Hi, here's the next one. University labs and automation integrators keep asking us for an adult-size walking humanoid robot that they can run their own software on. We'd build about 50 a year to order, one or two per customer, so a crashed arm or leg has to come off with hand tools for posting back to us. It should stand 1,700 mm tall and weigh 55 kg, so that two people can lift it. It has to pass a 600 mm gap with its arms hanging. It works indoors, dry, on flat floors.

It walks, turns, picks up tools and crates with proper hands, and sees both where it's going and what it's handling. Each hand holds 5 kg, steadily, 500 mm out from the shoulder, both at once. It should also get up from a deep crouch with that load, and the legs must be quick enough to catch a stumble. I want two hours on a charge at 240 W average, from a 48 V pack that swaps without tools. Customers hang it from a lab hoist for start-up. Someone standing behind it must be able to hit a stop, and it should sink under control before the power goes (a category 1 stop).

Parts should stay under 45,000 euros a robot, with 15,000 euros at most for all tooling. We have our own machining, a bench for electronics and harnesses, and an assembly bay. Nearby we can buy moulding, forging, extrusion, sheet metal, castings of every sort, printing in plastic or metal, composites, gear cutting, heat treatment, coating and circuit boards. Tell me early if a number can't be met.

The designer's answer:

**What the joints must carry**

I start with the loads, because they fix the drives and the drives fix everything else. I size for 62 kg of robot, which is what my first mass sum gives, plus 10 kg in the hands: 72 kg, or 706 N. For a stumble I allow three times that on one leg, 2.1 kN.

The arm's grip can reach 585 mm from the shoulder, so I size there and not at 500. The load makes 5 × 9.81 × 0.585 = 29 N m, and the arm itself adds about 15 by estimate: 44 N m. Both arms out put 88 N m on the waist. In a crouch the knees can't see more than the whole weight on a level thigh, with about 500 mm from the knee to the hip's pitch axis: 706 × 0.5 / 2 = 177 N m each, or 353 on one leg.

**Two kinds of gearing, three sizes of drive**

Strain wave gears are stiff and free of play, which suits arms that hold things steadily. For the legs they are too slow: at 100:1 a 4,000 rpm motor gives 240 degrees a second, and a recovering step needs about 400. So hips and knees get 40:1 planetary gears, which give 600. A 2.4 N m motor then yields 2.4 × 40 × 0.9 = 86 N m continuously, and 330 at its 9.2 N m peak. That lifts the robot out of a crouch on both legs, but won't hold it in a deep one.

Ready-made actuators at perhaps 1,500 euros would cost 46,500 for 31 axes, more than the whole budget. I buy frameless motors and reducers and make the cases, in three diameters: 94 mm (8 a robot), 70 mm (15) and 55 mm (8). All are hollow, so in most joints the cable runs through the middle and twists along a tube between two grommets.

On the large output, six M6 screws at 15 N m clamp with about 75 kN. Dry metal at a friction of 0.15 would pass 75,000 × 0.15 × 0.024 = 270 N m, less than the peak. A diamond-coated shim, at about 0.5, passes 900. The medium size needs one for the same reason. So does the small, where it isn't in the model yet: its four M3 screws pass 24 N m dry, against a peak of 36.

**Ankles and waist: two drives pulling together**

A drive on each ankle axis would put the weight at the foot, and one medium drive gives only 26 N m. I put two in the shin, one above the other, each with a 40 mm crank and a rod to a bar 46 mm behind the ankle. Together they pitch the foot with 2 × 26 × 46 / 40 = 60 N m, 172 at peak; opposed, they roll it. 60 N m holds the loaded robot with its weight 85 mm ahead of the ankle. Each rod sees 75 / (0.040 × cos 52°) = 3.0 kN at the end of the crank's travel, half of what its M6 rod ends bear.

The waist works the same way upside down. One 50 N m drive can't hold 88; two on equal 56 mm levers give 100. A crossed roller ring in the pelvis takes the trunk's tilt, so the waist yaw reducer doesn't.

**Fitting it into the height and the gap**

The hip pitch drives are 99 long. Laid level, their ends would stand 31 mm from the middle, and the waist yaw drive, 35 in radius, couldn't drop between them. I slant them by 25 degrees, which opens a V for it with a good millimetre to spare and leaves a cable tunnel below.

Shoulder pitch drives point inward into the chest, which keeps the arms close. Hip roll, knee, shoulder roll, elbow and wrist pitch are held on both sides, by the output and by a ball bearing on the drive's cap.

The chest is a box of bolted plates. The battery slides in from behind over the shelf and latches in the side plates, with the computer above it and the power board in front of a bulkhead. One depth camera looks through the visor, another through the chest.

**Materials and processes at 50 a year**

The hardest-worked links are 7075-T6, milled, or turned where they're round; the chest plates, shoulder cups, elbow blocks and arm tubes are 6061. At 100 of a kind a year, forging dies or die-casting tools don't pay. The thigh is the exception: a hollow tapering shell with 4 mm walls that would start as a 9 kg block. Sand casting in A356-T6 needs only a pattern and a core box, and asks for 2 degrees of draft from the parting plane. Its ends are machined.

The crosses and rod bars are 42CrMo4, as they carry 10 mm pins and screwed rod ends in little room. Flat covers are laser-cut. The shaped covers are printed in nylon powder and painted, since one chest mould could use up the tooling money. Hands, cameras, computer and battery are bought.

**Power, cables and the stop**

480 Wh over two hours is 240 W. A hip or knee alone draws about 21 A at rated torque and full speed, and the pack gives 30, so the controller shares the current. Each leg's 25 A runs over five fine-stranded wires a pole, 5 A each. Two 6.8 ohm resistors take braking energy above 57.5 V: 2 × 57.5² / 6.8 = 970 W.

The stop button sits in a well in the back. Its two contacts each open one of two motor switches in series after 1.5 s, in which the controller lowers the robot. There are no brakes, which saves mass in 31 drives, so without power it sinks. If the pack cuts out, it could fall on someone, so the power board needs an energy store ahead of the two switches, still to be sized, that feeds the same lowering. Two posts on the chest deck take M8 eye bolts for the hoist.

**Building and servicing it**

Drives are built and tested on the bench, then screwed into their links. The pelvis closes round the waist drive, then come legs, waist and chest frame, computer and power board, arms, neck and head, covers and battery. Leads are threaded through the joints before their plug housings go on. An arm comes off with its shoulder cup, by six M4 screws under the chest covers. A leg comes off with its pelvis half, by eight M5. They unplug at the power board and the hub board. The left leg has a hip cap and a thigh guard; the right goes without.

**Check against the brief**

- Height 1,700 mm: met, with 1,568 from sole to nodding axis and 132 from there to crown.
- Mass 55 kg: missed. The links add up to about 62 kg. It's a heavy lift for two people, so use the hoist. With the larger pack and the energy store, at least 8 kg must come out of links and drive housings; if their strength won't allow it, would you accept a hoist-only lift?
- 600 mm gap: it fits when standing, at 543 mm over the elbows' lid screws with the arms straight down. That leaves 28 mm a side for its sway in walking, which is to be tested.
- 5 kg in each hand at 500 mm: the joints hold it with the trunk upright; the bought hands' grip on it is to be tested. Even at full reach the shoulder needs 44 of 50 N m, the elbow about 21 of 32, the wrist about 11 of 12 and the waist 88 of 100. The wrist's margin rests on estimated weights: weigh its hand and drive on the first robot. Leaning fully forward with both arms out takes about 133 N m at the waist, so that pose can be passed through, not held.
- Rising from a crouch: to be tested. The motors' peak is enough, but the large reducer is rated at 110 N m and its maker must confirm 330. Crouches deeper than about 70 degrees can't be held.
- Catching a stumble: speed is there, but the knee's 330 N m bears 2.1 kN only up to 157 mm from the load's line. How far the knee bends has to be worked out, then tested.
- Walking, turning and picking up: to be tested.
- Seeing its way and its hands: not shown. It has two depth cameras and nods by 30 degrees, but their views must be drawn over floor and hands.
- Customers' own software: the computer reaches every drive over CAN; its programming interface must still be specified.
- Two hours at 240 W from 48 V: missed once the pack has aged. A new one's whole charge just covers it, with no reserve; to be tested. To keep a fifth back for ageing, the pack must hold 480 / 0.8 = 600 Wh in the same case, as the computer is only 8 mm above it; its maker must confirm the cells. At today's 3.3 kg for 480 Wh, that adds about 0.8 kg.
- Battery swap without tools: met, by two latches that let go when pressed with 8 N each.
- Limbs off with hand tools: met. Changing a single drive means rethreading its lead, and the waist yaw drive sits under a bonded ring.
- Dry indoor use: met. Vents and cable windows are open, so it won't stand splashing.
- Hoist: provided for with two M8 eyes (37 kg on each, of about 95 allowed at a slant), but only on a spreader bar, as the eyes are 126 mm apart and the head above them is 190 wide. We make the bar from 40 x 40 x 3 steel tube, load it to twice the robot's weight as a proof, and pack one with each robot. It has 450 mm between its shackles and a 300 mm sling down to each eye, which passes the head, facing forward, with about 20 mm to spare. Eyes, bar and slings aren't modelled yet.
- Category 1 stop: provided for at the button; to be tested. A head just under the back's skin would be guarded against knocks, but would mean pressing with the fingers, not a flat palm. So it stands 7 mm past the skin, more than the 5 mm that it can sink, though knocks may then stop the robot. Sinking under control when the pack cuts out: missed. The power that the joints draw over the 1.5 s of lowering has to be worked out, as it sizes the store, and then room found for it.
- Cost and tooling: not costed. Our own drive cases, three shared sizes, printed covers and sand casting serve both aims. Both must be priced now, motors, reducers and hands first.

**To do next**

None of these changes is in the model that follows; all four hold up its release.

1. Size the store.
2. Choose the pack, then cut weight.
3. Get prices, and the reducer maker's answer on 330 N m.
4. Add the small drives' shims.

design.py (build123d, millimetres) builds the pieces and their assembly, and ends with product, the parts list, where each made piece names the folder of its shop programs. Its other words: bodies: what moves as one, the first standing still; joins: how the copies of a body hold; joints: a tree, each at 0 in the pose drawn; loops: pins that close a linkage; couples: gears, screws, belts and cables; order: each copy with the way it comes from, and how far; show: about six seconds of the product at work; yearly: how many are made in a year; spec: the ratings, loads, sizes and flows of such a product; drives: what moves each axis; tools: tool points with their payload; balances: it walks, flies, swims or balances; harnesses: wires and cables with their ends, holds and runs, cut to length. Part 1 of 4:

FILE: design.py
"""Walking humanoid robot, 1,700 mm tall: 31 hollow joint modules in machined aluminium links, and two six-axis hands.

The robot faces -y, and its left side is +x. Links are drawn upright, about the joint that carries them; POSE then bends the joints.
"""

import math
from collections import defaultdict
from contextlib import contextmanager
from dataclasses import dataclass, replace
from functools import cache

from build123d import *


# ---------------------------------------------------------------- skeleton, standing upright

ANKLE_Z, KNEE_Z, HIP_Z, LEG_X = 70, 462, 867, 140
HIP_FLANGE_X, HIP_FLANGE_Z, HIP_SLANT = 130, 974, 25  # output face of the hip pitch drive, whose axis falls outward
HIP_YAW_DROP = 80  # hip roll axis to the yaw flange
WAIST_FLANGE_Z, WAIST_Z = 1082, 1124
SHOULDER_FLANGE_X, ARM_X, SHOULDER_Z = 172, 222, 1415
UPPER_ARM, FOREARM, WRIST = 250, 146, 104  # shoulder to elbow, elbow to wrist, wrist to the hand's flange
NECK_FLANGE_Z, NECK_Z = 1545, 1568
ROD_SPAN = 72  # ball to ball on the rods of waist and neck

STANCE = {
    "hip pitch": (4, -4), "hip roll": (-2.2, -2.2), "hip yaw": (0, 0), "knee": (0, 0),
    "shoulder pitch": (22, 2), "shoulder roll": (19, 8), "arm yaw": (0, 0), "elbow": (25, 18),
    "forearm yaw": (0, 0), "wrist pitch": (0, 0), "hand yaw": (0, 0),
}
# Travel in degrees from upright, kept by the controller. Plus pitches a limb backward and trunk or head forward, rolls and yaws a limb outward,
# and bends knee, elbow and fingers
TRAVEL = {
    "hip pitch": (-190, 130), "hip roll": (-62, 118), "hip yaw": (-81, 206), "knee": (-15, 135), "ankle pitch": (-39, 39), "ankle roll": (-15, 15),
    "shoulder pitch": (-170, 160), "shoulder roll": (-22, 140), "arm yaw": (-150, 150), "elbow": (-15, 131),
    "forearm yaw": (-150, 150), "wrist pitch": (-90, 90), "hand yaw": (-150, 150), "finger": (0, 90), "thumb": (0, 70),
    "waist yaw": (-150, 150), "waist roll": (-15, 15), "waist pitch": (-15, 30), "neck yaw": (-60, 60), "neck pitch": (-20, 30),
}
YAW_OVERRUN, PITCH_OVERRUN, ROLL_OVERRUN = 5, 3, 2  # degrees from the end of the travel to the metal stops of the yaw joints and of the waist's cross

# ---------------------------------------------------------------- fits and standard parts

PILOT_PLAY, SLIDE_PLAY, GLUE_PLAY, PRESS = 0.03, 0.2, 0.05, 0.02  # on the diameter
JOURNAL_PRESS, JOURNAL_PLAY, SQUEEZE = 0.01, 0.02, 0.4  # m5 under a rotor's bearings; a bearing ring or a pin that slides; a grommet in its hole
LEAD_IN = 0.5
PITCH = {2.5: 0.45, 3: 0.5, 4: 0.7, 5: 0.8, 6: 1.0, 8: 1.25}
CLEARANCE = {2.5: 2.9, 3: 3.4, 4: 4.5, 5: 5.5, 6: 6.6}
CAP_HEAD = {2.5: (4.5, 2), 3: (5.5, 2.5), 4: (7, 3), 5: (8.5, 4), 6: (10, 5)}  # ISO 4762: head, key
# Cap screws are class 12.9. On the output flanges and the knee lugs they are tightened to 2 (M3), 4.5 (M4) and 15 N m (M6).
COUNTERBORE = {2.5: 4.9, 3: 6.1, 4: 7.5, 5: 9.2, 6: 10.6}
SUNK_HEAD, BUTTON_HEAD = 2.24, 1.9  # ISO 10642 and ISO 7380, in thread diameters
BEARINGS = {"6801": (12, 21, 5), "6802": (15, 24, 5), "6803": (17, 26, 5), "6805": (25, 37, 7)}  # bore, outside, width
BOARD = 1.6

X, Y, Z = Vector(1, 0, 0), Vector(0, 1, 0), Vector(0, 0, 1)
HERE, CUT, KEEP = Location(), Mode.SUBTRACT, Mode.INTERSECT


# ---------------------------------------------------------------- sketches and features


def frame(origin, z, x=None):
    """A place whose z axis, and x axis if given, point as stated."""
    return Location(Plane(origin, x_dir=x, z_dir=z))


def polar(radius, angle):
    return radius * math.cos(math.radians(angle)), radius * math.sin(math.radians(angle))


def bolt_circle(diameter, count, first):
    return [polar(diameter / 2, first + 360 * k / count) for k in range(count)]


def disc(diameter, u=0, v=0):
    return Face(Wire.make_circle(diameter / 2, Plane((u, v, 0))))


def outline(corners):
    """A face inside the corners (u, v) or (u, v, radius)."""
    points, edges, ends = [Vector(c[0], c[1]) for c in corners], [], []
    for k, (corner, here) in enumerate(zip(corners, points)):
        if len(corner) < 3 or not corner[2]:
            ends.append((here, None, here))
            continue
        back, ahead = (points[k - 1] - here).normalized(), (points[(k + 1) % len(points)] - here).normalized()
        half = math.acos(back.dot(ahead)) / 2
        reach, rise = corner[2] / math.tan(half), corner[2] / math.sin(half) - corner[2]
        ends.append((here + back * reach, here + (back + ahead).normalized() * rise, here + ahead * reach))
    for k, (start, middle, end) in enumerate(ends):
        if (ends[k - 1][2] - start).length > 1e-6:
            edges.append(Edge.make_line(ends[k - 1][2], start))
        if middle is not None:
            edges.append(Edge.make_three_point_arc(start, middle, end))
    face = Face(Wire(edges))
    return face if face.normal_at().Z > 0 else -face


def both_sides(half):
    """The corners of a symmetric outline, from those of its +u half."""
    return [*half, *((-c[0], *c[1:]) for c in reversed(half) if c[0])]


def rectangle(u0, u1, v0, v1, radius=0):
    return outline([(u0, v0, radius), (u1, v0, radius), (u1, v1, radius), (u0, v1, radius)])


def lever(a, diameter_a, b, diameter_b):
    """Two round ends and the tangents between them; a slot if both ends are alike."""
    a, b = Vector(a), Vector(b)
    way = (b - a).normalized()
    turn = math.degrees(math.acos((diameter_a - diameter_b) / 2 / (b - a).length))
    left, right = way.rotate(Axis.Z, turn) / 2, way.rotate(Axis.Z, -turn) / 2
    return Face(Wire([
        Edge.make_line(a + right * diameter_a, b + right * diameter_b),
        Edge.make_three_point_arc(b + right * diameter_b, b + way * diameter_b / 2, b + left * diameter_b),
        Edge.make_line(b + left * diameter_b, a + left * diameter_a),
        Edge.make_three_point_arc(a + left * diameter_a, a - way * diameter_a / 2, a + right * diameter_a),
    ]))


def arc_slot(diameter, width, middle, half):
    """A round-ended slot along a circle, half degrees to each side of the angle middle."""
    at = lambda out, turn, ahead=0: Vector(diameter / 2 + out * width / 2, ahead * width / 2).rotate(Axis.Z, middle + turn * half)
    return Face(Wire([
        Edge.make_three_point_arc(at(1, -1), at(1, 0), at(1, 1)), Edge.make_three_point_arc(at(1, 1), at(0, 1, 1), at(-1, 1)),
        Edge.make_three_point_arc(at(-1, 1), at(-1, 0), at(-1, -1)), Edge.make_three_point_arc(at(-1, -1), at(0, -1, -1), at(1, -1)),
    ]))


def blended(sketch, radius):
    """The sketch with its sharp inside corners rounded, as a cutter leaves them; a negative radius rounds the outside ones, for a pocket."""
    face = sketch.face()
    filled = lambda v: sum(face.is_inside(Vector(v) + Vector(polar(0.2, a + 7))) for a in range(0, 360, 15)) - 12
    corners = [v for v in face.vertices() if filled(v) * math.copysign(1, radius) > 1]
    return face.fillet_2d(abs(radius), corners) if corners else face


def sectors(inside, outside, ribs, radius, rib=5):
    """Pockets between two diameters, parted by a rib at each of the angles."""
    spokes = [Rot(0, 0, angle) * rectangle(0, outside, -rib / 2, rib / 2) for angle in ribs]
    return Sketch([face.fillet_2d(radius, [v for v in face.vertices() if min(spoke.distance_to(v) for spoke in spokes) < 0.01]) for face in (disc(outside) - disc(inside) - spokes).faces()])


def along_z(sketch, z0, z1, mode=Mode.ADD, at=HERE):
    """Extrudes a sketch in (x, y)."""
    return extrude(at * Pos(0, 0, z0) * sketch, z1 - z0, dir=at.z_axis.direction, mode=mode)


def along_x(sketch, x0, x1, mode=Mode.ADD, at=HERE):
    """Extrudes a sketch in (y, z)."""
    return along_z(sketch, x0, x1, mode, at * Location(Plane.YZ))


def along_y(sketch, y0, y1, mode=Mode.ADD, at=HERE):
    """Extrudes a sketch in (x, z)."""
    return along_z(sketch, -y1, -y0, mode, at * Location(Plane.XZ))


def turned(profile, mode=Mode.ADD, at=HERE):
    """Revolves the corners (diameter, z) or (diameter, z, chamfer) about z."""
    points, corners = [Vector(c[0] / 2, c[1]) for c in profile], []
    for k, (corner, here) in enumerate(zip(profile, points)):
        neighbours = (points[k - 1], points[(k + 1) % len(points)])
        corners += [here + (p - here).normalized() * corner[2] for p in neighbours] if len(corner) > 2 else [here]
    return revolve(at * (Plane.XZ * outline([(p.X, p.Y) for p in corners])), at.z_axis, mode=mode)


def ring(inside, outside, z0, z1, mode=Mode.ADD, at=HERE):
    return turned([(inside, z0), (outside, z0), (outside, z1), (inside, z1)], mode, at)


def pegs(places, diameter, z0, z1, mode=Mode.ADD):
    """A cylinder along the z axis of each place."""
    with Locations(*(place * Pos(0, 0, (z0 + z1) / 2) for place in places)):
        Cylinder(diameter / 2, abs(z1 - z0), mode=mode)


def holes(places, diameter, z0, z1):
    pegs(places, diameter, z0, z1, CUT)


def break_edge(builder, axis, end, size):
    """Chamfers the outline of the first (0) or last (-1) face along an axis."""
    chamfer(builder.faces().filter_by(axis).sort_by(axis)[end].outer_wire().edges(), size)


@dataclass(frozen=True)
class Bolting:
    """A set of like screws. Each seat lies on the face of the tapped piece, with z toward the head; grip is what the screw clamps."""

    seats: list
    d: float
    length: float
    grip: float
    head: str = "Cap"

    def at(self, place):
        return replace(self, seats=[place * seat for seat in self.seats])

    def tap(self, depth=None):
        holes(self.seats, self.d, 0, -(depth or math.ceil(2 * (self.length - self.grip + 3.5 * PITCH[self.d])) / 2))

    def clear(self, sunk=0, start=0):
        """Clearance holes, and room for the head over a height of sunk."""
        holes(self.seats, CLEARANCE[self.d], start, self.grip)
        if self.head == "Countersunk":
            wide = self.d * SUNK_HEAD
            for seat in self.seats:
                turned([(0, self.grip - wide / 2), (wide + 1, self.grip + 0.5), (0, self.grip + 0.5)], CUT, seat)
        elif sunk:
            holes(self.seats, COUNTERBORE[self.d], self.grip, self.grip + sunk)

    def threads(self):
        """The tapped holes, as a bought piece lists them."""
        depth = self.length - self.grip + 2 * PITCH[self.d]
        return [{"male": False, "d": self.d, "pitch": PITCH[self.d], "from": s.position, "to": (s * Pos(0, 0, -depth)).position} for s in self.seats]


def facing(way, points):
    return [frame(point, way) for point in points]


def radial(diameter, z, angles):
    return [frame((*polar(diameter / 2, a), z), (*polar(1, a), 0)) for a in angles]


def cover_holes(seats, depth):
    """Tapped for the limb covers, which this robot goes without."""
    holes(seats, 3, -depth, 1)


def inset(corners, wall):
    """The corners of an anticlockwise outline, moved inward by a wall."""
    points, moved = [Vector(c[0], c[1]) for c in corners], []
    for k, (corner, here) in enumerate(zip(corners, points)):
        a, b = Z.cross((here - points[k - 1]).normalized()), Z.cross((points[(k + 1) % len(points)] - here).normalized())
        point = here + (a + b) * (wall / (1 + a.dot(b)))
        moved.append((point.X, point.Y, max(corner[2] - math.copysign(1, a.cross(b).Z) * wall, 1) if len(corner) > 2 else 0))
    return moved


def even(rows, count):
    """Rows at even steps of their first number, on curves that pass through the given ones and never overshoot them."""
    steps = [b[0] - a[0] for a, b in zip(rows, rows[1:])]
    rates = [[(v - u) / h for u, v in zip(a, b)] for a, b, h in zip(rows, rows[1:], steps)]
    slopes = [rates[0], *([2 * p * q / (p + q) if p * q > 0 else 0 for p, q in zip(a, b)] for a, b in zip(rates, rates[1:])), rates[-1]]
    out = []
    for i in range(count):
        s = rows[0][0] + i * sum(steps) / (count - 1)
        k = min(sum(row[0] <= s for row in rows), len(steps)) - 1
        t, h = (s - rows[k][0]) / steps[k], steps[k]
        weights = ((1 + 2 * t) * (1 - t) ** 2, t * t * (3 - 2 * t), t * (1 - t) ** 2 * h, t * t * (t - 1) * h)
        out.append([sum(w * v for w, v in zip(weights, values)) for values in zip(rows[k], rows[k + 1], slopes[k], slopes[k + 1])])
    return out


def lofted(sections, ruled=False):
    """A solid through (plane, corners) sections."""
    return Solid.make_loft([(plane * outline(corners)).outer_wire() for plane, corners in sections], ruled)


def mirrored(part):
    with BuildPart() as other:
        add(part.mirror(Plane.YZ))
    return other.part


# ---------------------------------------------------------------- standard parts

PIN_D, BUSH_OD, BUSH_LENGTH, BUSH_FLANGE_D, BUSH_FLANGE = 10, 12, 9, 18, 1
BALL_D, BALL_WIDTH, BALL_NECK, EYE_D, EYE_WIDTH = 14.3, 16, 8.4, 20, 6
INSERT = (4, 6)  # heat-set, M3
DOWEL, SET_SCREW, BUMPER = (4, 12), (4, 4), (10, 3)  # diameter, length
ROD_THREAD, ROD_END_LENGTH, ROD_END_THREAD, JAM_NUT, JAM_NUT_FLATS = 6, 30, 18, 3.2, 10


def hexagon(flats):
    return outline(bolt_circle(flats / math.cos(math.pi / 6), 6, 0))


def make_screw(head, d, length):
    shank = [(d, 0), (d, -length, d * 0.12), (0, -length)]
    top, key = {"Cap": (d, CAP_HEAD[d][1]), "Button": (0.55 * d, 0.65 * d), "Countersunk": (0, 0.65 * d)}[head]
    with BuildPart() as screw:
        if head == "Cap":
            turned([(0, top), (CAP_HEAD[d][0], top, d / 10), (CAP_HEAD[d][0], 0), *shank])
        elif head == "Button":
            turned([(0, top), (0.9 * d, top), (BUTTON_HEAD * d, 0.12 * d), (BUTTON_HEAD * d, 0), *shank])
        else:
            turned([(0, 0), (SUNK_HEAD * d, 0), (d, (1 - SUNK_HEAD) * d / 2), *shank[1:]])
        along_z(hexagon(key), top - 0.4 * d, top, CUT)
    return screw.part


def make_bearing_ring(size, which):
    """The balls are drawn as a ridge"""
    bore, outside, width = BEARINGS[size]
    seam = bore + (outside - bore) * 0.32 + 0.2 * (which == "outer")
    track = [(seam, width), (seam, width / 2 + 0.8), (seam + 1.6, width / 2), (seam, width / 2 - 0.8), (seam, 0)]
    with BuildPart() as race:
        turned([(bore, 0), (bore, width), *track] if which == "inner" else [(outside, 0, 0.3), (outside, width, 0.3), *track])
    return race.part


def make_set_screw():
    d, length = SET_SCREW
    with BuildPart() as screw:
        turned([(0, 0), (d, 0), (d, -length, d * 0.12), (0, -length)])
        along_z(hexagon(d / 2), -0.4 * d, 0, CUT)
    return screw.part


def make_pin(d, length):
    with BuildPart() as pin:
        turned([(0, 0), (d, 0, LEAD_IN), (d, length, LEAD_IN), (0, length)])
    return pin.part


def make_bumper():
    d, high = BUMPER
    with BuildPart() as bumper:
        turned([(0, 0), (d, 0), (d - 1.6, -high), (0, -high)])
    return bumper.part


def make_threaded_insert():
    with BuildPart() as insert:
        ring(3, INSERT[0], -INSERT[1], 0)
    return insert.part


def make_flanged_bush():
    bore, end = PIN_D + 0.04, BUSH_FLANGE - BUSH_LENGTH
    with BuildPart() as bush:
        turned([(bore, BUSH_FLANGE), (BUSH_FLANGE_D, BUSH_FLANGE), (BUSH_FLANGE_D, 0), (BUSH_OD, 0), (BUSH_OD, end, 0.3), (bore, end)])
    return bush.part


def make_rod_end():
    with BuildPart() as eye:
        along_y(disc(EYE_D), -EYE_WIDTH / 2 - 0.1, EYE_WIDTH / 2 + 0.1)
        pegs([HERE], ROD_THREAD, -ROD_END_LENGTH, 0)
        Sphere(BALL_D / 2 + 0.03, rotation=(90, 0, 0), mode=CUT)
    return eye.part


def make_rod_end_ball():
    with BuildPart() as ball:
        Sphere(BALL_D / 2)
        pegs([HERE], BALL_NECK, -BALL_WIDTH / 2, BALL_WIDTH / 2)
        holes([HERE], ROD_THREAD + 0.04, -BALL_WIDTH, BALL_WIDTH)
    return ball.part


def make_jam_nut():
    with BuildPart() as nut:
        along_z(hexagon(JAM_NUT_FLATS) - disc(ROD_THREAD), 0, JAM_NUT)
    return nut.part


# ---------------------------------------------------------------- joint modules
# A module's origin is the middle of its output face. z points into it, and x toward the cable window in its cap.

RECESS, WALL_START = 1, 2  # a link's recess over the output flange; where the wall that carries the case begins
PILOT_HEIGHT, SPIGOT_HEIGHT = 2, 3.5
GROMMET_Z, GROMMET = 1.5, 4
DOG_WIDTH, DOG_DEPTH = 4.2, 3  # the shaft's cross slot, which drives the reducer
SHIM = 0.15  # diamond-coated friction shim between an output flange and its link
WAVE, WAVE_FREE, WAVE_STRIP = 0.8, 2, 0.2  # the spring behind the rotor's floating bearing: fitted and free height, thickness
# The two encoders' targets lie side by side under the board, each on its own steel back: the output's is a disc with two nonius tracks of 1.28 mm poles,
# the motor's a ring round it with as many poles as the rotor.
OUTPUT_DISC, OUTPUT_TRACKS, MOTOR_RING = 29, 22.5, (31, 35)  # diameters
POST_D, LOBE_D, CAP_LID, CAP_SKIRT, CHEEK_GAP = 5.6, 7, 1.5, 1, 0.5
YAW_DOG = 5  # half the arc of the dog that meets a yaw stop


@dataclass(frozen=True)
class Module:
    name: str
    od: float
    length: float
    wall: float  # of the link that carries the case
    pilot: float  # the case's pilot, and the bore of its gear ring
    flange: float
    output: tuple  # bolt circle, count, thread, screw length, grip
    case: tuple  # bolt circle, count, thread, screw length
    race_end: float  # back of the crossed roller bearing
    gear_end: float
    stator: float
    stack: float
    winding: float  # height of the end windings
    air_gap: float  # diameter
    rotor_bore: float
    slots: int
    bearing: str
    idler: str  # bearing on the cap's journal
    tube: tuple  # bore, outside
    mouth: float  # cable mouth in the output
    cap: float
    window: float
    groove: float  # width of the cable ways in its links
    waist: tuple  # where the housing is turned down between its two flanges
    lid: float  # of the cap that carries a journal
    thread: float  # of the screws that close it
    cap_angles: tuple = (30, 90, 150, 210, 270, 330)
    post_angles: tuple = (60, 240)
    lead_angles: tuple = (35, 85, 135)
    shim: float = SHIM

    front = property(lambda m: WALL_START + m.wall)
    floor = property(lambda m: m.gear_end + 2.5)
    stack_start = property(lambda m: m.floor + 1 + m.winding)
    stack_end = property(lambda m: m.stack_start + m.stack)
    rim = property(lambda m: m.stack_end + max(m.winding + 2.5, 6.5))
    shield = property(lambda m: m.rim + 1.5)
    rear = property(lambda m: m.shield - 1 - WAVE - BEARINGS[m.bearing][2])  # where the rear bearing begins
    board = property(lambda m: m.shield + 4.3)
    board_top = property(lambda m: m.board + BOARD)
    board_d = property(lambda m: m.cap - 4.4)
    board_hole = property(lambda m: m.tube[0] + 1)
    tube_end = property(lambda m: m.tube[1] - 0.8)
    output_disc = property(lambda m: (m.board - 3, m.board - 1.4))
    stop_lip = property(lambda m: m.front - PILOT_HEIGHT - 0.2)
    journal = property(lambda m: BEARINGS[m.bearing][0])
    mesh = property(lambda m: (m.race_end + 2, m.gear_end - SPIGOT_HEIGHT - 0.5))  # where the teeth run
    rollers = property(lambda m: (m.flange + m.pilot) / 2)
    dowel = property(lambda m: Pos(-m.output[0] / 2, 0))
    dowel_d = property(lambda m: m.output[2] - 1)
    posts = property(lambda m: [polar(m.board_d / 2 - 3.6, a) for a in m.post_angles])
    leads = property(lambda m: [polar(max((m.stator + m.air_gap) / 4 - 0.4, MOTOR_RING[1] / 2 + 1.4), a) for a in m.lead_angles])

    @property
    def output_bolts(self):
        circle, count, d, length, grip = self.output
        return Bolting(facing(-Z, [(*p, 0) for p in bolt_circle(circle, count, 180 / count)]), d, length, grip)

    @property
    def case_bolts(self):
        circle, count, d, length = self.case
        return Bolting(facing(-Z, [(*p, self.gear_end) for p in bolt_circle(circle, count, 180 / count)]), d, length, self.gear_end - WALL_START - d - 0.1)

    @property
    def closing_bolts(self):
        """They hold reducer and housing together on the bench, and their heads clock the module in its link."""
        grip = self.gear_end - self.front + 1.5 - self.thread
        return Bolting(facing(-Z, [(*p, self.gear_end) for p in bolt_circle(self.case[0], 2, 0)]), self.thread, 5 * round(grip / 5 + 1), grip)

    @property
    def cap_bolts(self):
        length, grip = (10, 5) if self.cap < self.od else (20, self.length - 3 - self.rim)
        return Bolting(facing(Z, [(*polar(self.case[0] / 2, a), self.rim) for a in self.cap_angles]), self.thread, length, grip)

    @property
    def board_bolts(self):
        return Bolting(facing(Z, [(*p, self.board) for p in self.posts]), 2.5, 6, BOARD)


LARGE = Module("Large", od=94, length=99, wall=7, pilot=74, flange=62, output=(48, 6, 6, 16, 7), case=(86, 12, 4, 35), race_end=19, gear_end=35,
               stator=80, stack=25, winding=5, air_gap=60, rotor_bore=48, slots=18, bearing="6803", idler="6805", tube=(10, 13), mouth=22, cap=80, window=20, groove=11, waist=(47, 66),
               lid=4, thread=3)
MEDIUM = Module("Medium", od=70, length=74, wall=5, pilot=52, flange=42, output=(32, 6, 4, 10, 3), case=(62, 6, 3, 30), race_end=15, gear_end=28,
                stator=50, stack=14, winding=3, air_gap=35, rotor_bore=26, slots=18, bearing="6802", idler="6802", tube=(8.5, 11), mouth=18, cap=70, window=17, groove=7, waist=(35, 51),
                lid=2, thread=2.5)
SMALL = Module("Small", od=55, length=63, wall=4, pilot=40, flange=32, output=(24, 4, 3, 8, 2.5), case=(48, 4, 2.5, 25), race_end=13, gear_end=23,
               stator=40, stack=10, winding=2.5, air_gap=27, rotor_bore=17, slots=12, bearing="6801", idler="6801", tube=(6, 8.6), mouth=14, cap=55, window=14, groove=7, waist=(29, 39),
               lid=2, thread=2.5, cap_angles=(30, 150, 270), post_angles=(220, 320), lead_angles=(55, 90, 125), shim=0)
# The middles of a drive board's two sockets, whose mouths face +x: J1 serves the cap's window, J2 the tube.
SOCKETS = {LARGE: ((-3, -24), (-28, 0)), MEDIUM: ((-2, -18.5), (-22, 0)), SMALL: ((11, 0), (-17, 0))}
SOCKET_PEGS = {LARGE: (-5.35, 5.35), MEDIUM: (0,), SMALL: ()}  # along a Micro-Fit 3.0 socket, 1.7 ahead of its middle
KNEE_SOCKETS, ELBOW_SOCKETS = (LARGE, MEDIUM), (SMALL, MEDIUM)  # J1 and J2 where a fuse and a smaller socket feed the rest of the limb
SHORT_STACK = {LARGE: 13, MEDIUM: 8}  # the lighter motor that fits the same housing


def bearing_seat(size, play=-PRESS):
    """Bore and depth that hold a bearing's outer ring: N7, or G7 with play."""
    _, outside, width = BEARINGS[size]
    return outside + play, width


def clocking_holes(m, at):
    """In a link: room for the heads of a module's closing screws."""
    holes(m.closing_bolts.at(at).seats, COUNTERBORE[m.thread], m.closing_bolts.grip, m.gear_end)


def case_seat(m, end, at=HERE, bore=None):
    """In a link: the bore that takes a module from behind, the pilot bore and the holes of its screws."""
    bore = bore or m.od + SLIDE_PLAY
    turned([(0, 0), (m.pilot, 0), (m.pilot, m.front), (bore, m.front), (bore, end - LEAD_IN), (bore + 2 * LEAD_IN, end), (0, end)], CUT, at)
    m.case_bolts.at(at).clear(sunk=m.wall)
    clocking_holes(m, at)


def output_seat(m, at=HERE, sunk=30):
    """In a link: the recess for an output flange, and the holes of its dowel and screws. A cable can leave between two of them, along x."""
    holes([at], m.flange, -m.shim, RECESS)
    holes([at * m.dowel], m.dowel_d + 0.1, -3, 0)
    m.output_bolts.at(at).clear(sunk)


def yaw_dog(m, at=HERE):
    """On the link that an output turns, opposite the cable: it runs in the gap round the flange"""
    along_z(arc_slot(m.rollers, (m.pilot - m.flange) / 2 - 0.8, 180, YAW_DOG), RECESS, m.stop_lip, at=at)


def yaw_stop(m, upright, joint, middle=0):
    """In the link that carries the case: the lug that ends the dog's way. The dog stands at the angle upright, and the middle of its way so much further on"""
    ring(m.flange + 1, m.pilot, WALL_START, m.stop_lip)
    along_z(arc_slot(m.rollers, (m.pilot - m.flange) / 2 + 0.4, upright + middle, TRAVEL[joint][1] - middle + YAW_OVERRUN + YAW_DOG - 2), 0, m.stop_lip + 0.2, CUT)


def idler_seat(m, at=HERE):
    """In a cheek: the seat of the bearing on a module's cap, relieved under its inner ring."""
    outside, width = bearing_seat(m.idler)
    z = m.length + CHEEK_GAP
    turned([(0, z), (outside + 0.8, z), (outside, z + 0.4), (outside, z + width), (outside - 3, z + width), (outside - 3, z + width + 0.4), (0, z + width + 0.4)], CUT, at)


def cable_way(m, length, z0, z1, at=HERE):
    """A groove from the axis along x."""
    along_z(lever((0, 0), m.groove, (length, 0), m.groove), z0, z1, CUT, at)


def make_housing(m):
    seat, width = bearing_seat(m.bearing, JOURNAL_PLAY)
    spigot, nose, bore = m.pilot - PILOT_PLAY, m.gear_end - SPIGOT_HEIGHT, m.stator + GLUE_PLAY
    with BuildPart() as housing:
        turned([(seat - 3, nose), (spigot, nose, LEAD_IN), (spigot, m.gear_end), (m.od, m.gear_end, 0.3), (m.od, m.rim, 0.3), (bore, m.rim, LEAD_IN), (bore, m.stack_start),
                (m.stator - 2.4, m.stack_start), (m.stator - 2.4, m.floor), (seat, m.floor, 0.3), (seat, m.floor - width), (seat - 3, m.floor - width)])
        ring(m.stator + 4, m.od, *m.waist, CUT)
        m.case_bolts.tap()
        m.closing_bolts.tap()
        m.cap_bolts.tap()
    return housing.part


def make_rotor_shaft(m):
    bore, nose, journal, drum = m.tube[1] + 1, m.journal - 0.4 - PILOT_PLAY, m.journal + JOURNAL_PRESS, m.rotor_bore - GLUE_PLAY
    collar, back, end = m.journal + 2.4, m.rear, m.shield + 0.9
    with BuildPart() as shaft:
        turned([(bore, m.mesh[0]), (nose, m.mesh[0], 0.3), (nose, m.mesh[1] + 0.5), (journal, m.mesh[1] + 1), (journal, m.floor), (collar, m.floor), (collar, m.floor + 1.5),
                (drum + 3, m.floor + 1.5), (drum + 3, m.stack_start - 0.5), (drum, m.stack_start - 0.5), (drum, m.stack_end + 0.5, LEAD_IN), (collar, m.stack_end + 0.5),
                (collar, back), (journal, back), (journal, end, 0.3), (bore, end)])
        along_z(rectangle(-m.journal, m.journal, -DOG_WIDTH / 2, DOG_WIDTH / 2), m.mesh[0], m.mesh[0] + DOG_DEPTH, CUT)
        if m is LARGE:
            holes([Pos(*p) for p in bolt_circle(34, 8, 0)], 10.5, m.floor, back)
    return shaft.part


def make_end_shield(m):
    seat, width = bearing_seat(m.bearing, JOURNAL_PLAY)
    spigot, hub, pilot = m.stator + GLUE_PLAY - PILOT_PLAY, m.rear, m.od - 2 * CAP_SKIRT - PILOT_PLAY
    with BuildPart() as shield:
        turned([(seat - 3, m.shield), (pilot, m.shield, 0.3), (pilot, m.rim), (spigot, m.rim), (spigot, m.rim - 1.5, 0.3), (seat + 4, m.rim - 1.5), (seat + 4, hub),
                (seat, hub, 0.3), (seat, hub + width + WAVE), (seat - 3, hub + width + WAVE)])
        pegs([Pos(*p) for p in m.posts], POST_D, m.shield, m.board)
        m.board_bolts.tap(9)
        m.cap_bolts.clear()
        holes([Pos(*p) for p in m.leads], 3.4, m.rim - 2, m.shield)
    return shield.part


def lobed(m, diameter, lobe, blend):
    """A disc less a round lobe at each of the cap's screws, blended with a radius."""
    radius, circle, reach = diameter / 2, m.case[0] / 2, lobe / 2 + blend
    spread = math.degrees(math.acos((circle**2 + (radius - blend) ** 2 - reach**2) / (2 * circle * (radius - blend))))
    points = []
    for angle in m.cap_angles:
        screw_at, flanks = Vector(polar(circle, angle)), []
        for a in (angle - spread, angle + spread):
            centre, rim = Vector(polar(radius - blend, a)), Vector(polar(radius, a))
            touch = centre + (screw_at - centre) * (blend / reach)
            flanks.append([rim, centre + (rim + touch - centre * 2).normalized() * blend, touch])
        points += [*flanks[0], polar(circle - lobe / 2, angle), *reversed(flanks[1]), polar(radius, angle + 180 / len(m.cap_angles))]
    return Face(Wire([Edge.make_three_point_arc(*(points * 2)[k : k + 3]) for k in range(0, len(points), 2)]))


def make_cap(m, journal=False, through=False):
    """Closes the board's room, centred by its skirt on the end shield. On its journal floats the idle cheek's bearing; through, it lets a cable out along the axis."""
    inside, lid, bolts = m.cap - 3, m.length - (m.lid if journal else CAP_LID), m.cap_bolts
    with BuildPart() as cap:
        if m.cap < m.od:
            brim = m.rim + bolts.grip
            turned([(inside, m.shield), (m.od, m.shield), (m.od, brim, 0.3), (m.cap, brim), (m.cap, m.length, 1), (0, m.length), (0, lid), (inside, lid)])
        else:
            turned([(0, m.shield), (m.od, m.shield), (m.od, m.length, LEAD_IN), (0, m.length)])
            along_z(lobed(m, inside, LOBE_D, 3.2), m.shield, lid, CUT)
        ring(m.od - 2 * CAP_SKIRT, m.od, m.rim + 0.1, m.shield)
        if journal:
            bore, _, width = BEARINGS[m.idler]
            end = m.length + CHEEK_GAP + width
            turned([(0, m.length), (bore - JOURNAL_PLAY, m.length), (bore - JOURNAL_PLAY, end, LEAD_IN), (0, end)])
        if through:
            holes([HERE], m.mouth, lid, m.length)
        along_z(rectangle(m.cap / 2 - 13, m.od, -m.window / 2, m.window / 2, 4.2), m.board_top, m.length, CUT)
        bolts.clear(sunk=3 * (m.cap == m.od))
    return cap.part


def make_cable_tube(m):
    """Pressed into the output up to its front shoulder; the rear shoulder sets the height of the output encoder's disc."""
    (bore, outside), end, start, front, (rear, top) = m.tube, m.tube_end + 2 * PRESS, GROMMET_Z + GROMMET, m.mesh[0] - 0.6, m.output_disc
    with BuildPart() as tube:
        turned([(bore, start), (end, start, 0.3), (end, front), (outside, front), (outside, rear), (end, rear), (end, top, 0.2), (bore, top, 0.3)])
    return tube.part


def drive_board_outline(m):
    return (disc(m.board_d) if m.cap < m.od else lobed(m, m.board_d, LOBE_D + 1.4, 2.5)) - disc(m.board_hole)


def make_drive_board(m, sockets=None):
    with BuildPart() as board:
        along_z(drive_board_outline(m), 0, BOARD)
        holes([Pos(*p) for p in m.posts], 2.7, 0, BOARD)
        holes([Pos(*p) for p in m.leads], 1.7, 0, BOARD)
        for size, (x, y) in zip(sockets or (m, m), SOCKETS[m]):
            for aside in SOCKET_PEGS[size]:
                holes([Pos(x + 1.7, y + aside)], 3, 0, BOARD)
    return board.part


def make_stator(m, stack):
    stack_end = m.stack_start + stack
    with BuildPart() as stator:
        ring(m.air_gap, m.stator, m.stack_start, stack_end)
        for face, end in ((m.stack_start, m.stack_start - m.winding), (stack_end, stack_end + m.winding)):
            turned([(m.air_gap + 2.6, face), (m.stator - 4.2, face), (m.stator - 4.2, end, 0.8), (m.air_gap + 2.6, end, 0.8)])
        with Locations((0, 0, m.stack_start + stack / 2)), PolarLocations(m.air_gap / 2, m.slots):
            Box(2.4, 1.2, stack, mode=CUT)
        pegs([Pos(*p) for p in m.leads], 1.6, stack_end, m.board_top + 0.8)  # phase leads
    return stator.part


def make_rotor(m, stack):
    with BuildPart() as rotor:
        ring(m.rotor_bore, m.air_gap - 1, m.stack_start - 0.5, m.stack_start + stack + 0.5)
        with Locations((0, 0, m.stack_start + stack / 2)), PolarLocations(m.air_gap / 2, m.slots + 2):
            Box(5, 0.5, stack + 1, mode=CUT)  # between the magnets
    return rotor.part


def make_motor_encoder_magnet(m):
    (inside, outside), bore, hub, z = MOTOR_RING, m.journal - PRESS, m.journal + 2.4, m.shield
    with BuildPart() as magnet:
        turned([(bore, z - 1 - WAVE), (hub, z - 1 - WAVE), (hub, z + 0.3), (outside, z + 0.3), (outside, z + 2), (inside, z + 2), (inside, z + 0.9), (bore, z + 0.9)])
    return magnet.part


def make_output_encoder_magnet(m):
    with BuildPart() as magnet:
        ring(m.tube_end, OUTPUT_DISC, *m.output_disc)
    return magnet.part


def make_wave_spring(m):
    """Three waves, at their fitted height."""
    outside, rise = BEARINGS[m.bearing][1] / 2 - 0.2, (WAVE - WAVE_STRIP) / 2
    edge = lambda radius: Edge.make_spline([(*polar(radius, a), rise + polar(rise, 3 * a)[0]) for a in range(0, 360, 15)], periodic=True)
    with BuildPart() as spring:
        extrude(Face.make_surface_from_curves(edge(outside - 1.8), edge(outside)), WAVE_STRIP, dir=Z)
    return spring.part


def make_heat_pad(m):
    """Soft gap filler, 5 mm free, that leads the half bridges' heat from the board into the end shield."""
    outside = m.board_d - 14
    with BuildPart() as pad:
        along_z((disc(outside) & rectangle(-outside, outside, 9, outside)) - disc(MOTOR_RING[1] + 4), m.shield, m.board)
        holes([Pos(*p) for p in m.leads], 4, m.shield, m.board)
    return pad.part


def make_friction_shim(m):
    with BuildPart() as shim:
        ring(m.mouth + 4, m.flange - 0.4, -SHIM, 0)
        holes([m.dowel], m.dowel_d + 0.1, -SHIM, 0)
        m.output_bolts.clear()
    return shim.part


def roller_track(m, gap):
    """The line between the two rings of the crossed roller bearing; the rollers are drawn as a ridge"""
    middle = (m.front + m.race_end) / 2 - 0.5
    return [(m.rollers + gap, m.front - PILOT_HEIGHT), (m.rollers + gap, middle - 2), (m.rollers + gap + 4, middle), (m.rollers + gap, middle + 2), (m.rollers + gap, m.race_end)]


def make_reducer_case(m):
    """Outer ring of the sealed crossed roller bearing, and the fixed gear ring."""
    pilot = m.pilot - PILOT_PLAY
    with BuildPart() as case:
        turned([*roller_track(m, 0.3), (m.pilot, m.race_end), (m.pilot, m.gear_end), (m.od, m.gear_end), (m.od, m.front, 1), (pilot, m.front), (pilot, m.front - PILOT_HEIGHT, LEAD_IN)])
        m.case_bolts.clear()
        m.closing_bolts.clear(sunk=2)
    return case.part


def make_reducer_output(m, gearing):
    """Output flange and inner ring, with the flexspline or the planets that it carries; teeth and the planets' steps are left out"""
    flange, (start, end) = m.flange - PILOT_PLAY, m.mesh
    with BuildPart() as output:
        turned([(m.mouth, 0, 1), (flange, 0, 0.3), (flange, m.front - PILOT_HEIGHT), *roller_track(m, 0), (m.flange - 8, m.race_end), (m.flange - 8, start - 0.6),
                (m.tube_end, start - 0.6), (m.tube_end, GROMMET_Z + GROMMET), (m.mouth, GROMMET_Z + GROMMET)])
        if gearing == "strain wave":
            turned([(m.flange - 9, start - 1.4), (m.pilot - 0.4, start - 1.4), (m.pilot - 0.4, end), (m.pilot - 1.6, end), (m.pilot - 1.6, start - 0.8), (m.flange - 9, start - 0.8)])
        else:
            sun = m.journal + 9
            planets = [Pos(*p) for p in bolt_circle((m.pilot + sun) / 2, 3, 0)]
            pegs(planets, 5, m.race_end, start)
            pegs(planets, (m.pilot - sun) / 2 - 0.4, start, end)
        pegs([m.dowel], m.dowel_d, -2.5, 0)
        m.output_bolts.tap()
    return output.part


def make_reducer_input(m, gearing):
    """Wave generator or sun, with two lugs for the shaft's slot."""
    start, end = m.mesh
    with BuildPart() as hub:
        ring(m.journal - 0.4, m.pilot - 2 if gearing == "strain wave" else m.journal + 9, start, end)
        lugs = rectangle(-m.journal / 2, m.journal / 2, 0.02 - DOG_WIDTH / 2, DOG_WIDTH / 2 - 0.02) - disc(m.tube[1] + 1)
        along_z(Sketch(lugs.faces()), start, start + DOG_DEPTH)
    return hub.part


def make_grommet(m, cable):
    """Slit silicone plug that grips the cable in the output's mouth."""
    with BuildPart() as grommet:
        ring(cable, m.mouth + SQUEEZE, GROMMET_Z, GROMMET_Z + GROMMET)
    return grommet.part


def make_board_grommet(m, cable):
    """Grips the cable in the drive board, clear of the turning tube, so that no twist reaches the plug."""
    neck, flange = m.board_hole + SQUEEZE, m.board_hole + 2
    with BuildPart() as grommet:
        turned([(cable, -0.8), (flange, -0.8), (flange, 0), (neck, 0), (neck, BOARD), (flange, BOARD), (flange, BOARD + 0.8), (cable, BOARD + 0.8, 0.8)])
    return grommet.part


# ---------------------------------------------------------------- pelvis, about the middle between the hip flanges

HIP_AXIS = Vector(math.cos(math.radians(HIP_SLANT)), 0, -math.sin(math.radians(HIP_SLANT)))
HIP_PITCH_DRIVE = frame((HIP_FLANGE_X, 0, 0), -HIP_AXIS, Y.cross(HIP_AXIS))
WAIST_YAW_DRIVE = frame((0, 0, WAIST_FLANGE_Z - HIP_FLANGE_Z), -Z, Y)
PELVIS_TOP, PELVIS_BOTTOM, PELVIS_PLATE = 80, -24, 8
PELVIS_HALF_DEPTH = 52
SLEEVE_D, SLEEVE_LENGTH, SLEEVE_STEP, FLUTE_LENGTH = 101, 66, 34, 26
WEDGE = [(8, 18, 9.5), (36, PELVIS_TOP)]  # the opening between the halves
TUNNEL, PANEL = 26, 3  # half width of the cable tunnel under the drives
BORE_LAND = 2  # the square lip where the slanted bore runs out under the top plate
PELVIS_TOP_BOLTS = Bolting(facing(Z, [(x, y, PELVIS_TOP) for x in (56, 78) for y in (-45, 45)]), 5, 12, 2.9)
PELVIS_BOTTOM_BOLTS = Bolting(facing(-Z, [(36, y, PELVIS_BOTTOM) for y in (-43, -29, 29, 43)]), 5, 12, 2.9)
PANEL_BOLTS = Bolting(facing(-Y, [(x, PANEL - PELVIS_HALF_DEPTH, PELVIS_TOP - 6) for x in (-20, 20)]), 3, 8, PANEL, "Countersunk")
HUB_BOARD = (84, 54)
HUB_PLACE = Pos(0, 83, PELVIS_BOTTOM + 3)
HUB_SOCKETS = {"trunk": (0, 3), "left": (28, 3), "right": (-28, 3), "waist": (-13, -9)}  # J1 to J4
HUB_HOLES = [*((x, 22) for x in (-37, 0, 37)), (-37, -18), (37, -18)]
HUB_BOLTS = Bolting([HUB_PLACE * Pos(*p) for p in HUB_HOLES], 2.5, 6, BOARD)
TRAY = (47, 114)  # half width and rear end of the tray under the hub board
CROWN_D, CROWN_DROP, BOSS_D = 75, 8, 102  # the wall that carries the waist yaw module, and the boss round it
WAIST_RING = (80, 96, 8)  # the crossed roller ring in the boss, which takes the trunk's weight and tilt off the reducer
NOSE = (13, 52.5, 111)  # half width, front and top of the waist's yaw stop
KEEL = (38, 6)  # half width and height of the slotted lip under the bottom plate
HALF_TURN = Rot(0, 0, 180)


def make_pelvis_half():
    """Drawn on the hip pitch axis; the same piece serves both sides."""
    pelvis = HIP_PITCH_DRIVE.inverse()
    side = lambda z: (HIP_FLANGE_X - (SLEEVE_LENGTH + z * HIP_AXIS.Z) / HIP_AXIS.X, z)
    lip, radius = PELVIS_TOP - BORE_LAND, (LARGE.od + SLIDE_PLAY) / 2
    mouth = Pos(HIP_FLANGE_X + lip * HIP_AXIS.X / HIP_AXIS.Z, 0) * Face(Wire.make_ellipse(-radius / HIP_AXIS.Z, radius))
    with BuildPart() as half:
        along_y(outline([(0, PELVIS_BOTTOM), side(PELVIS_BOTTOM), side(PELVIS_TOP), WEDGE[1], WEDGE[0], (0, WEDGE[0][1])]), -PELVIS_HALF_DEPTH, PELVIS_HALF_DEPTH, at=pelvis)
        turned([(0, WALL_START), (SLEEVE_D - 2, WALL_START, 1), (SLEEVE_D - 2, SLEEVE_STEP), (SLEEVE_D, SLEEVE_STEP), (SLEEVE_D, SLEEVE_LENGTH), (0, SLEEVE_LENGTH)])
        holes([Pos(*p) for p in bolt_circle(SLEEVE_D + 2.6, 8, 0)], 6.4, 0, FLUTE_LENGTH)
        cover_holes(radial(SLEEVE_D, SLEEVE_STEP + 5, range(0, 360, 45)), 5)
        case_seat(LARGE, 150)
        along_z(mouth, lip - BORE_LAND, PELVIS_TOP, CUT, pelvis)
        holes([pelvis * WAIST_YAW_DRIVE], MEDIUM.od + 4, 0, MEDIUM.length + 20)
        along_z(rectangle(-20, TUNNEL, 6 - PELVIS_HALF_DEPTH, PELVIS_HALF_DEPTH - 6, 8.5), PELVIS_BOTTOM, PELVIS_TOP, CUT, pelvis)
        PELVIS_TOP_BOLTS.at(pelvis).tap()
        PELVIS_BOTTOM_BOLTS.at(pelvis).tap()
    return half.part


def make_pelvis_top():
    top, flange = PELVIS_TOP + PELVIS_PLATE, WAIST_YAW_DRIVE.position.Z
    seat, floor, (half, front, height) = WAIST_RING[1] + GLUE_PLAY, CROWN_DROP + WAIST_RING[2], NOSE
    edge = front + 3
    with BuildPart() as plate:
        along_z(rectangle(-94, 94, -edge, edge, 6), PELVIS_TOP, top)
        break_edge(plate, Axis.Z, -1, 0.8)
        along_z(blended(disc(BOSS_D) + rectangle(-half, half, -front, 0), 3.3), top, flange - CROWN_DROP)
        turned([(0, CROWN_DROP), (CROWN_D, CROWN_DROP), (CROWN_D, WALL_START, 1), (0, WALL_START)], at=WAIST_YAW_DRIVE)
        along_z(rectangle(-half, half, -front, -40) - disc(seat), top, height)
        turned([(CROWN_D, CROWN_DROP), (seat, CROWN_DROP), (seat, floor), (seat - 5, floor), (seat - 5, floor + 1), (CROWN_D, floor + 1)], CUT, WAIST_YAW_DRIVE)
        along_z(rectangle(-26, 26, PANEL - PELVIS_HALF_DEPTH, -42, 2), PELVIS_TOP - 11, PELVIS_TOP)  # lip for the front panel
        case_seat(MEDIUM, flange - PELVIS_TOP, WAIST_YAW_DRIVE)
        cover_holes(facing(-Y, [(x, -front, top + 9) for x in (-6, 6)]), 6)
        cover_holes(facing(-Y, [(x, -edge, top - 4) for x in (-46, 46)]), 8)
        PANEL_BOLTS.tap()
        for side in (HERE, HALF_TURN):
            along_z(rectangle(52, 90, -38, 38, 8.5), PELVIS_TOP, top - 3, CUT, side)
            PELVIS_TOP_BOLTS.at(side).clear(sunk=PELVIS_PLATE)
    return plate.part


def make_waist_ring(which):
    """The rollers are drawn as a ridge"""
    bore, outside, width = WAIST_RING
    seat, track = (bore, (bore + outside) / 2 - 2) if which == "inner" else (outside, (bore + outside) / 2 - 1.7)
    with BuildPart() as race:
        turned([(seat, 0, LEAD_IN), (track, 0), (track, width / 2 - 2), (track + 4, width / 2), (track, width / 2 + 2), (track, width), (seat, width, LEAD_IN)])
    return race.part


def make_pelvis_bottom():
    bottom = PELVIS_BOTTOM - PELVIS_PLATE
    with BuildPart() as plate:
        along_z(outline(both_sides([(43, -PELVIS_HALF_DEPTH - 2, 4), (43, PELVIS_HALF_DEPTH - 8, 9), (TRAY[0], PELVIS_HALF_DEPTH), (*TRAY, 8)])), bottom, PELVIS_BOTTOM)
        break_edge(plate, Axis.Z, 0, 1)
        along_z(rectangle(-KEEL[0], KEEL[0], -PELVIS_HALF_DEPTH - 1, 3 - PELVIS_HALF_DEPTH, 1), bottom - KEEL[1], bottom)
        along_y(Sketch([lever((s * 22, bottom - 2), 3, (s * 31, bottom - 2), 3) for s in (1, -1)]), -PELVIS_HALF_DEPTH - 1, 3 - PELVIS_HALF_DEPTH, CUT)
        along_z(rectangle(-24, 24, -42, 92, 9), bottom + 3, PELVIS_BOTTOM, CUT)
        pegs(HUB_BOLTS.seats, POST_D, -3, 0)
        HUB_BOLTS.tap()
        for side in (HERE, HALF_TURN):
            PELVIS_BOTTOM_BOLTS.at(side).clear(sunk=PELVIS_PLATE)
        REAR_COVER_BOLTS.tap()
    return plate.part


def make_pelvis_panel():
    with BuildPart() as panel:
        along_y(outline(inset(both_sides(WEDGE), 0.6)), -PELVIS_HALF_DEPTH, PANEL - PELVIS_HALF_DEPTH)
        PANEL_BOLTS.clear()
    return panel.part


REAR_COVER_BOLTS = Bolting(facing(Y, [(x, TRAY[1], PELVIS_BOTTOM - 3.5) for x in (-20, 20)]), 3, 8, 2.5, "Button")


def make_pelvis_cover():
    """Over the hub board and the cables that reach it through the rear opening"""
    rows = [(PELVIS_BOTTOM - PELVIS_PLATE, TRAY[0] + 2.8, TRAY[1] + 2.5), (20, TRAY[0] + 2.8, TRAY[1] + 2.5), (52, 46, 100), (PELVIS_TOP, 42, 66)]
    body = lambda wall: lofted([(Plane.XY.offset(z - wall), both_sides([(w - wall, PELVIS_HALF_DEPTH - wall + 0.3), (w - wall, y - wall, 10 - wall)])) for z, w, y in rows], True)
    with BuildPart() as cover:
        add(body(0))
        add(body(REAR_COVER_BOLTS.grip), mode=CUT)
        REAR_COVER_BOLTS.clear()
    return cover.part


def make_hub_board():
    with BuildPart() as board:
        along_z(rectangle(-HUB_BOARD[0] / 2, HUB_BOARD[0] / 2, -HUB_BOARD[1] / 2, HUB_BOARD[1] / 2, 3), 0, BOARD)
        holes([Pos(*p) for p in HUB_HOLES], 2.7, 0, BOARD)
    return board.part


# ---------------------------------------------------------------- hip, about the roll axis

HIP_D, HIP_FRONT, HIP_REAR = 105, -62, 61
HIP_ROLL_DRIVE = frame((0, -49, 0), Y, Z.rotate(Axis.Y, -15))
HIP_ROLL_OUTPUT = frame(HIP_ROLL_DRIVE.position, Y, Z.rotate(Axis.Y, 150))
HIP_PITCH_OUTPUT = Pos(-LEG_X, 0, HIP_FLANGE_Z - HIP_Z) * HIP_PITCH_DRIVE
HIP_YAW_DRIVE = frame((0, 0, -HIP_YAW_DROP), -Z, -Y)
HIP_YAW_OUTPUT = HIP_YAW_DRIVE * Rot(0, 0, -30)
HIP_YAW_MIDDLE = 60  # outward, between the two ends of the yaw stop; the right thigh's collar is turned back by twice this
HIP_BARREL = (HIP_ROLL_DRIVE.position.Y + WALL_START, HIP_ROLL_DRIVE.position.Y + LARGE.length)
HIP_PAD_D, YOKE_WIDTH, YOKE_FLOOR, COLLAR_D = 88, 100, -55, 99
YOKE_BOTTOM = HIP_YAW_DRIVE.position.Z - RECESS
YOKE_DUCT = frame((19, -33, YOKE_BOTTOM), Z.rotate(Axis.X, 26))  # the cable's way from the cheek to the yaw axis
HIP_CHEEK_BOLTS = Bolting(facing(Y, [(x, HIP_BARREL[1] + CHEEK_GAP, -63) for x in (-22, 0, 22)]), 5, 16, 5.4)
HIP_CAP_D = 64
HIP_CAP_BOLTS = Bolting(facing(-Y, [(x, HIP_FRONT, z) for x, z in bolt_circle(32, 3, 90)]), 2.5, 6, 2, "Button")


def hip_cheek_outline(bottom):
    return disc(HIP_D) + rectangle(-YOKE_WIDTH / 2, YOKE_WIDTH / 2, bottom, 0)


@cache
def make_left_hip_link():
    face = lambda along, depth: tuple((HIP_PITCH_OUTPUT * Pos(along, 0, depth)).position)[::2]
    pad = HIP_PAD_D / 2
    with BuildPart() as link:
        along_y(outline([face(-pad - 1, RECESS), face(pad, RECESS), (-35, 30), (31, 30), face(-pad - 1, -7)]), -pad, pad)
        along_z(rectangle(-pad - 5, 0, -pad - 5, pad + 5) - disc(HIP_PAD_D + 1), -45, 2, CUT, HIP_PITCH_OUTPUT)
        along_y(disc(HIP_D), *HIP_BARREL)
        fillet([e for e in link.edges().filter_by(Axis.Y) if abs(e.length - HIP_PAD_D) < 0.1 and e.center().Z < HIP_D / 2], 8.5)
        case_seat(LARGE, LARGE.length, HIP_ROLL_DRIVE, HIP_D - 6)
        output_seat(LARGE, HIP_PITCH_OUTPUT, sunk=0)
        holes([HIP_PITCH_OUTPUT], HIP_PAD_D - 12, -80, -LARGE.output[4])
        cable_way(LARGE, 52, -20, RECESS, HIP_PITCH_OUTPUT)
        along_z(lever((40, 0), 13, (50, 0), 13), 42, LARGE.length, CUT, HIP_ROLL_DRIVE)  # cable channel beside the module
    return link.part


def make_right_hip_link():
    return mirrored(make_left_hip_link())


def make_hip_yoke():
    bottom, inner = YOKE_BOTTOM, HIP_ROLL_DRIVE.position.Y + RECESS
    with BuildPart() as yoke:
        along_y(hip_cheek_outline(bottom), HIP_FRONT, inner)
        break_edge(yoke, Axis.Y, 0, 2)
        along_y(outline(both_sides([(YOKE_WIDTH / 2, bottom), (YOKE_WIDTH / 2, bottom + 7), (28, YOKE_FLOOR)])), inner, HIP_BARREL[1] + CHEEK_GAP)
        turned([(COLLAR_D, bottom), (COLLAR_D, bottom + 5), (COLLAR_D + 72, bottom + 41), (COLLAR_D + 72, bottom)], CUT)  # runs out into the thigh's collar
        output_seat(LARGE, HIP_ROLL_OUTPUT)
        output_seat(LARGE, HIP_YAW_OUTPUT, sunk=0)
        yaw_dog(LARGE, HIP_YAW_OUTPUT)
        holes([HIP_YAW_OUTPUT], 60, -30, -LARGE.output[4])
        along_y(sectors(68, HIP_D - 7, [270], 6.5, rib=64), HIP_FRONT + 5, inner, CUT)
        cable_way(LARGE, 38, -8, RECESS, HIP_ROLL_OUTPUT)
        cable_way(LARGE, 38, -12, RECESS, HIP_YAW_OUTPUT)
        turned([(0, -4), (10.5, -4), (10.5, 49), (0, 52.15)], CUT, YOKE_DUCT)
        holes([HIP_ROLL_OUTPUT], 6.6, -20, 0)
        HIP_CAP_BOLTS.tap(14)
        cover_holes(facing(-Y, [(0, HIP_FRONT, 46)]), 6)
        HIP_CHEEK_BOLTS.tap()
    return yoke.part


def make_hip_cheek():
    with BuildPart() as cheek:
        along_y(disc(HIP_D) + outline(both_sides([(32, -72, 8), (YOKE_WIDTH / 2, -16)])), HIP_BARREL[1] + CHEEK_GAP, HIP_REAR)
        break_edge(cheek, Axis.Y, -1, 2)
        idler_seat(LARGE, HIP_ROLL_DRIVE)
        along_y(sectors(46, HIP_D - 8, (90, 235, 305), 6.5, rib=7), HIP_BARREL[1], HIP_REAR - 3, CUT)
        HIP_CHEEK_BOLTS.clear(sunk=6)
    return cheek.part


def make_hip_cap():
    with BuildPart() as cap:
        along_y(disc(HIP_CAP_D), HIP_FRONT - HIP_CAP_BOLTS.grip, HIP_FRONT)
        HIP_CAP_BOLTS.clear()
    return cap.part

# ---------------------------------------------------------------- thigh and knee, about the knee axis

THIGH_D, THIGH_WALL, COLLAR_LENGTH, THIGH_RING = 114, 4, 42, 16
THIGH_DRIVE = Pos(0, 0, HIP_Z - KNEE_Z) * HIP_YAW_DRIVE
THIGH_TOP, THIGH_END, APRON_END, APRON_Y = THIGH_DRIVE.position.Z - COLLAR_LENGTH, 58, 36, -44
# z, half width, front, back, half width of the ridge, its edge radius, where the flank begins and ends, radius of the flanks
THIGH_ROWS = [
    (APRON_END, 19, -52, 17, 15, 3, -46, 10, 6), (THIGH_END, 20, -54, 17, 15, 3, -46, 10, 7), (105, 24, -57, 19, 16, 4, -44, 7, 12),
    (148, 40, -61, 33, 16, 5, -33, 9, 27), (190, 55, -64, 52, 15, 5, -23, 20, 44), (235, 57, -64, 57, 15, 7, -22, 23, 50), (THIGH_TOP, 57, -57.5, 57.5, 23, 48, -23, 23, 52),
]
THIGH_BOLTS = Bolting(facing(-Z, [(*p, COLLAR_LENGTH) for p in bolt_circle(105.2, 12, 15)]), 3, 10, 4)
RIDGE_HOLES = facing(-Y, [(0, -50, z) for z in (140, 203, 262)])
THIGH_SLOT, THIGH_SLOT_WIDTH = ((-14, 108), (-6, 138)), 12  # through both flanks
GUARD_BOND, GUARD_WALL = 0.1, 4
GUARD_OUTLINE = [(-7, 128, 14), (24, 114, 8), (40, 200, 90), (52, 262, 20), (52, 316, 4), (-48, 316, 4), (-48, 274, 8), (-7, 256, 14)]
GUARD_NOTCH = [(33, 280, 1), (36, 262, 1), (48, 280, 1)]
# What is cut off behind the outer and the inner flank, in (y, z), so that each ends in a land of 1.5 or more
GUARD_LANDS = {1: [(-15, 105), (-15, 320), (-29, 320), (-29, 255), (-42, 205, 150), (-52, 105)], -1: [(-15, 262), (-15, 320), (-35.5, 320), (-35.5, 277), (-56, 262)]}
KNEE_D, KNEE_STEP, KNEE_OUT, KNEE_IN = 110, 11.5, 63.5, -59
KNEE_DRIVE = frame((50, 0, 0), -X, Z.rotate(Axis.X, 20))
KNEE_OUTPUT = frame(KNEE_DRIVE.position, -X, -Z)
TENON_Y, TENON_TOP, TENON_DUCT = (-38, 3), 100, Pos(0, -17.5)
TENON_BOLTS = Bolting([*facing(X, [(KNEE_STEP, -29, 68), (KNEE_STEP, -6, 92)]), *facing(-X, [(-KNEE_STEP, -29, 92), (-KNEE_STEP, -6, 68)])], 5, 16, 3.5)
LUG_X, LUG_HALF, LUG_END, LUG_WALL, SHIN_DROP = (25.5, 37.5), 21, -93, 10, 58
LUG_BOLTS = Bolting(facing(X, [(LUG_X[0], y, z) for y in (-13, 0, 13) for z in (-72, -86)]), 6, 16, 5.8)


def thigh_section(z, width, front, back, ridge, edge, fore, aft, radius, wall=0):
    """Front and back lean 2 degrees from the parting plane x = 0."""
    lean, heel = math.tan(math.radians(2)), width - (back - aft)
    corners = both_sides([(0, front), (ridge, front + ridge * lean, edge), (width, fore, radius), (width, aft, radius), (heel, back - heel * lean, radius), (0, back)])
    return Plane.XY.offset(z), inset(corners, wall) if wall else corners


@cache
def thigh_body(wall=0, start=APRON_END, end=THIGH_TOP):
    return lofted([thigh_section(*row, wall) for row in even(THIGH_ROWS, 14) if start - 1 < row[0] < end + 1])


def tenon_outline(play=0):
    return rectangle(-KNEE_STEP - play, KNEE_STEP + play, TENON_Y[0] - play, TENON_Y[1] + play, 6.5 + play)


def thigh_room():
    return thigh_body(THIGH_WALL, THIGH_END, THIGH_TOP - THIGH_RING).split(Plane.XY.offset(TENON_TOP))
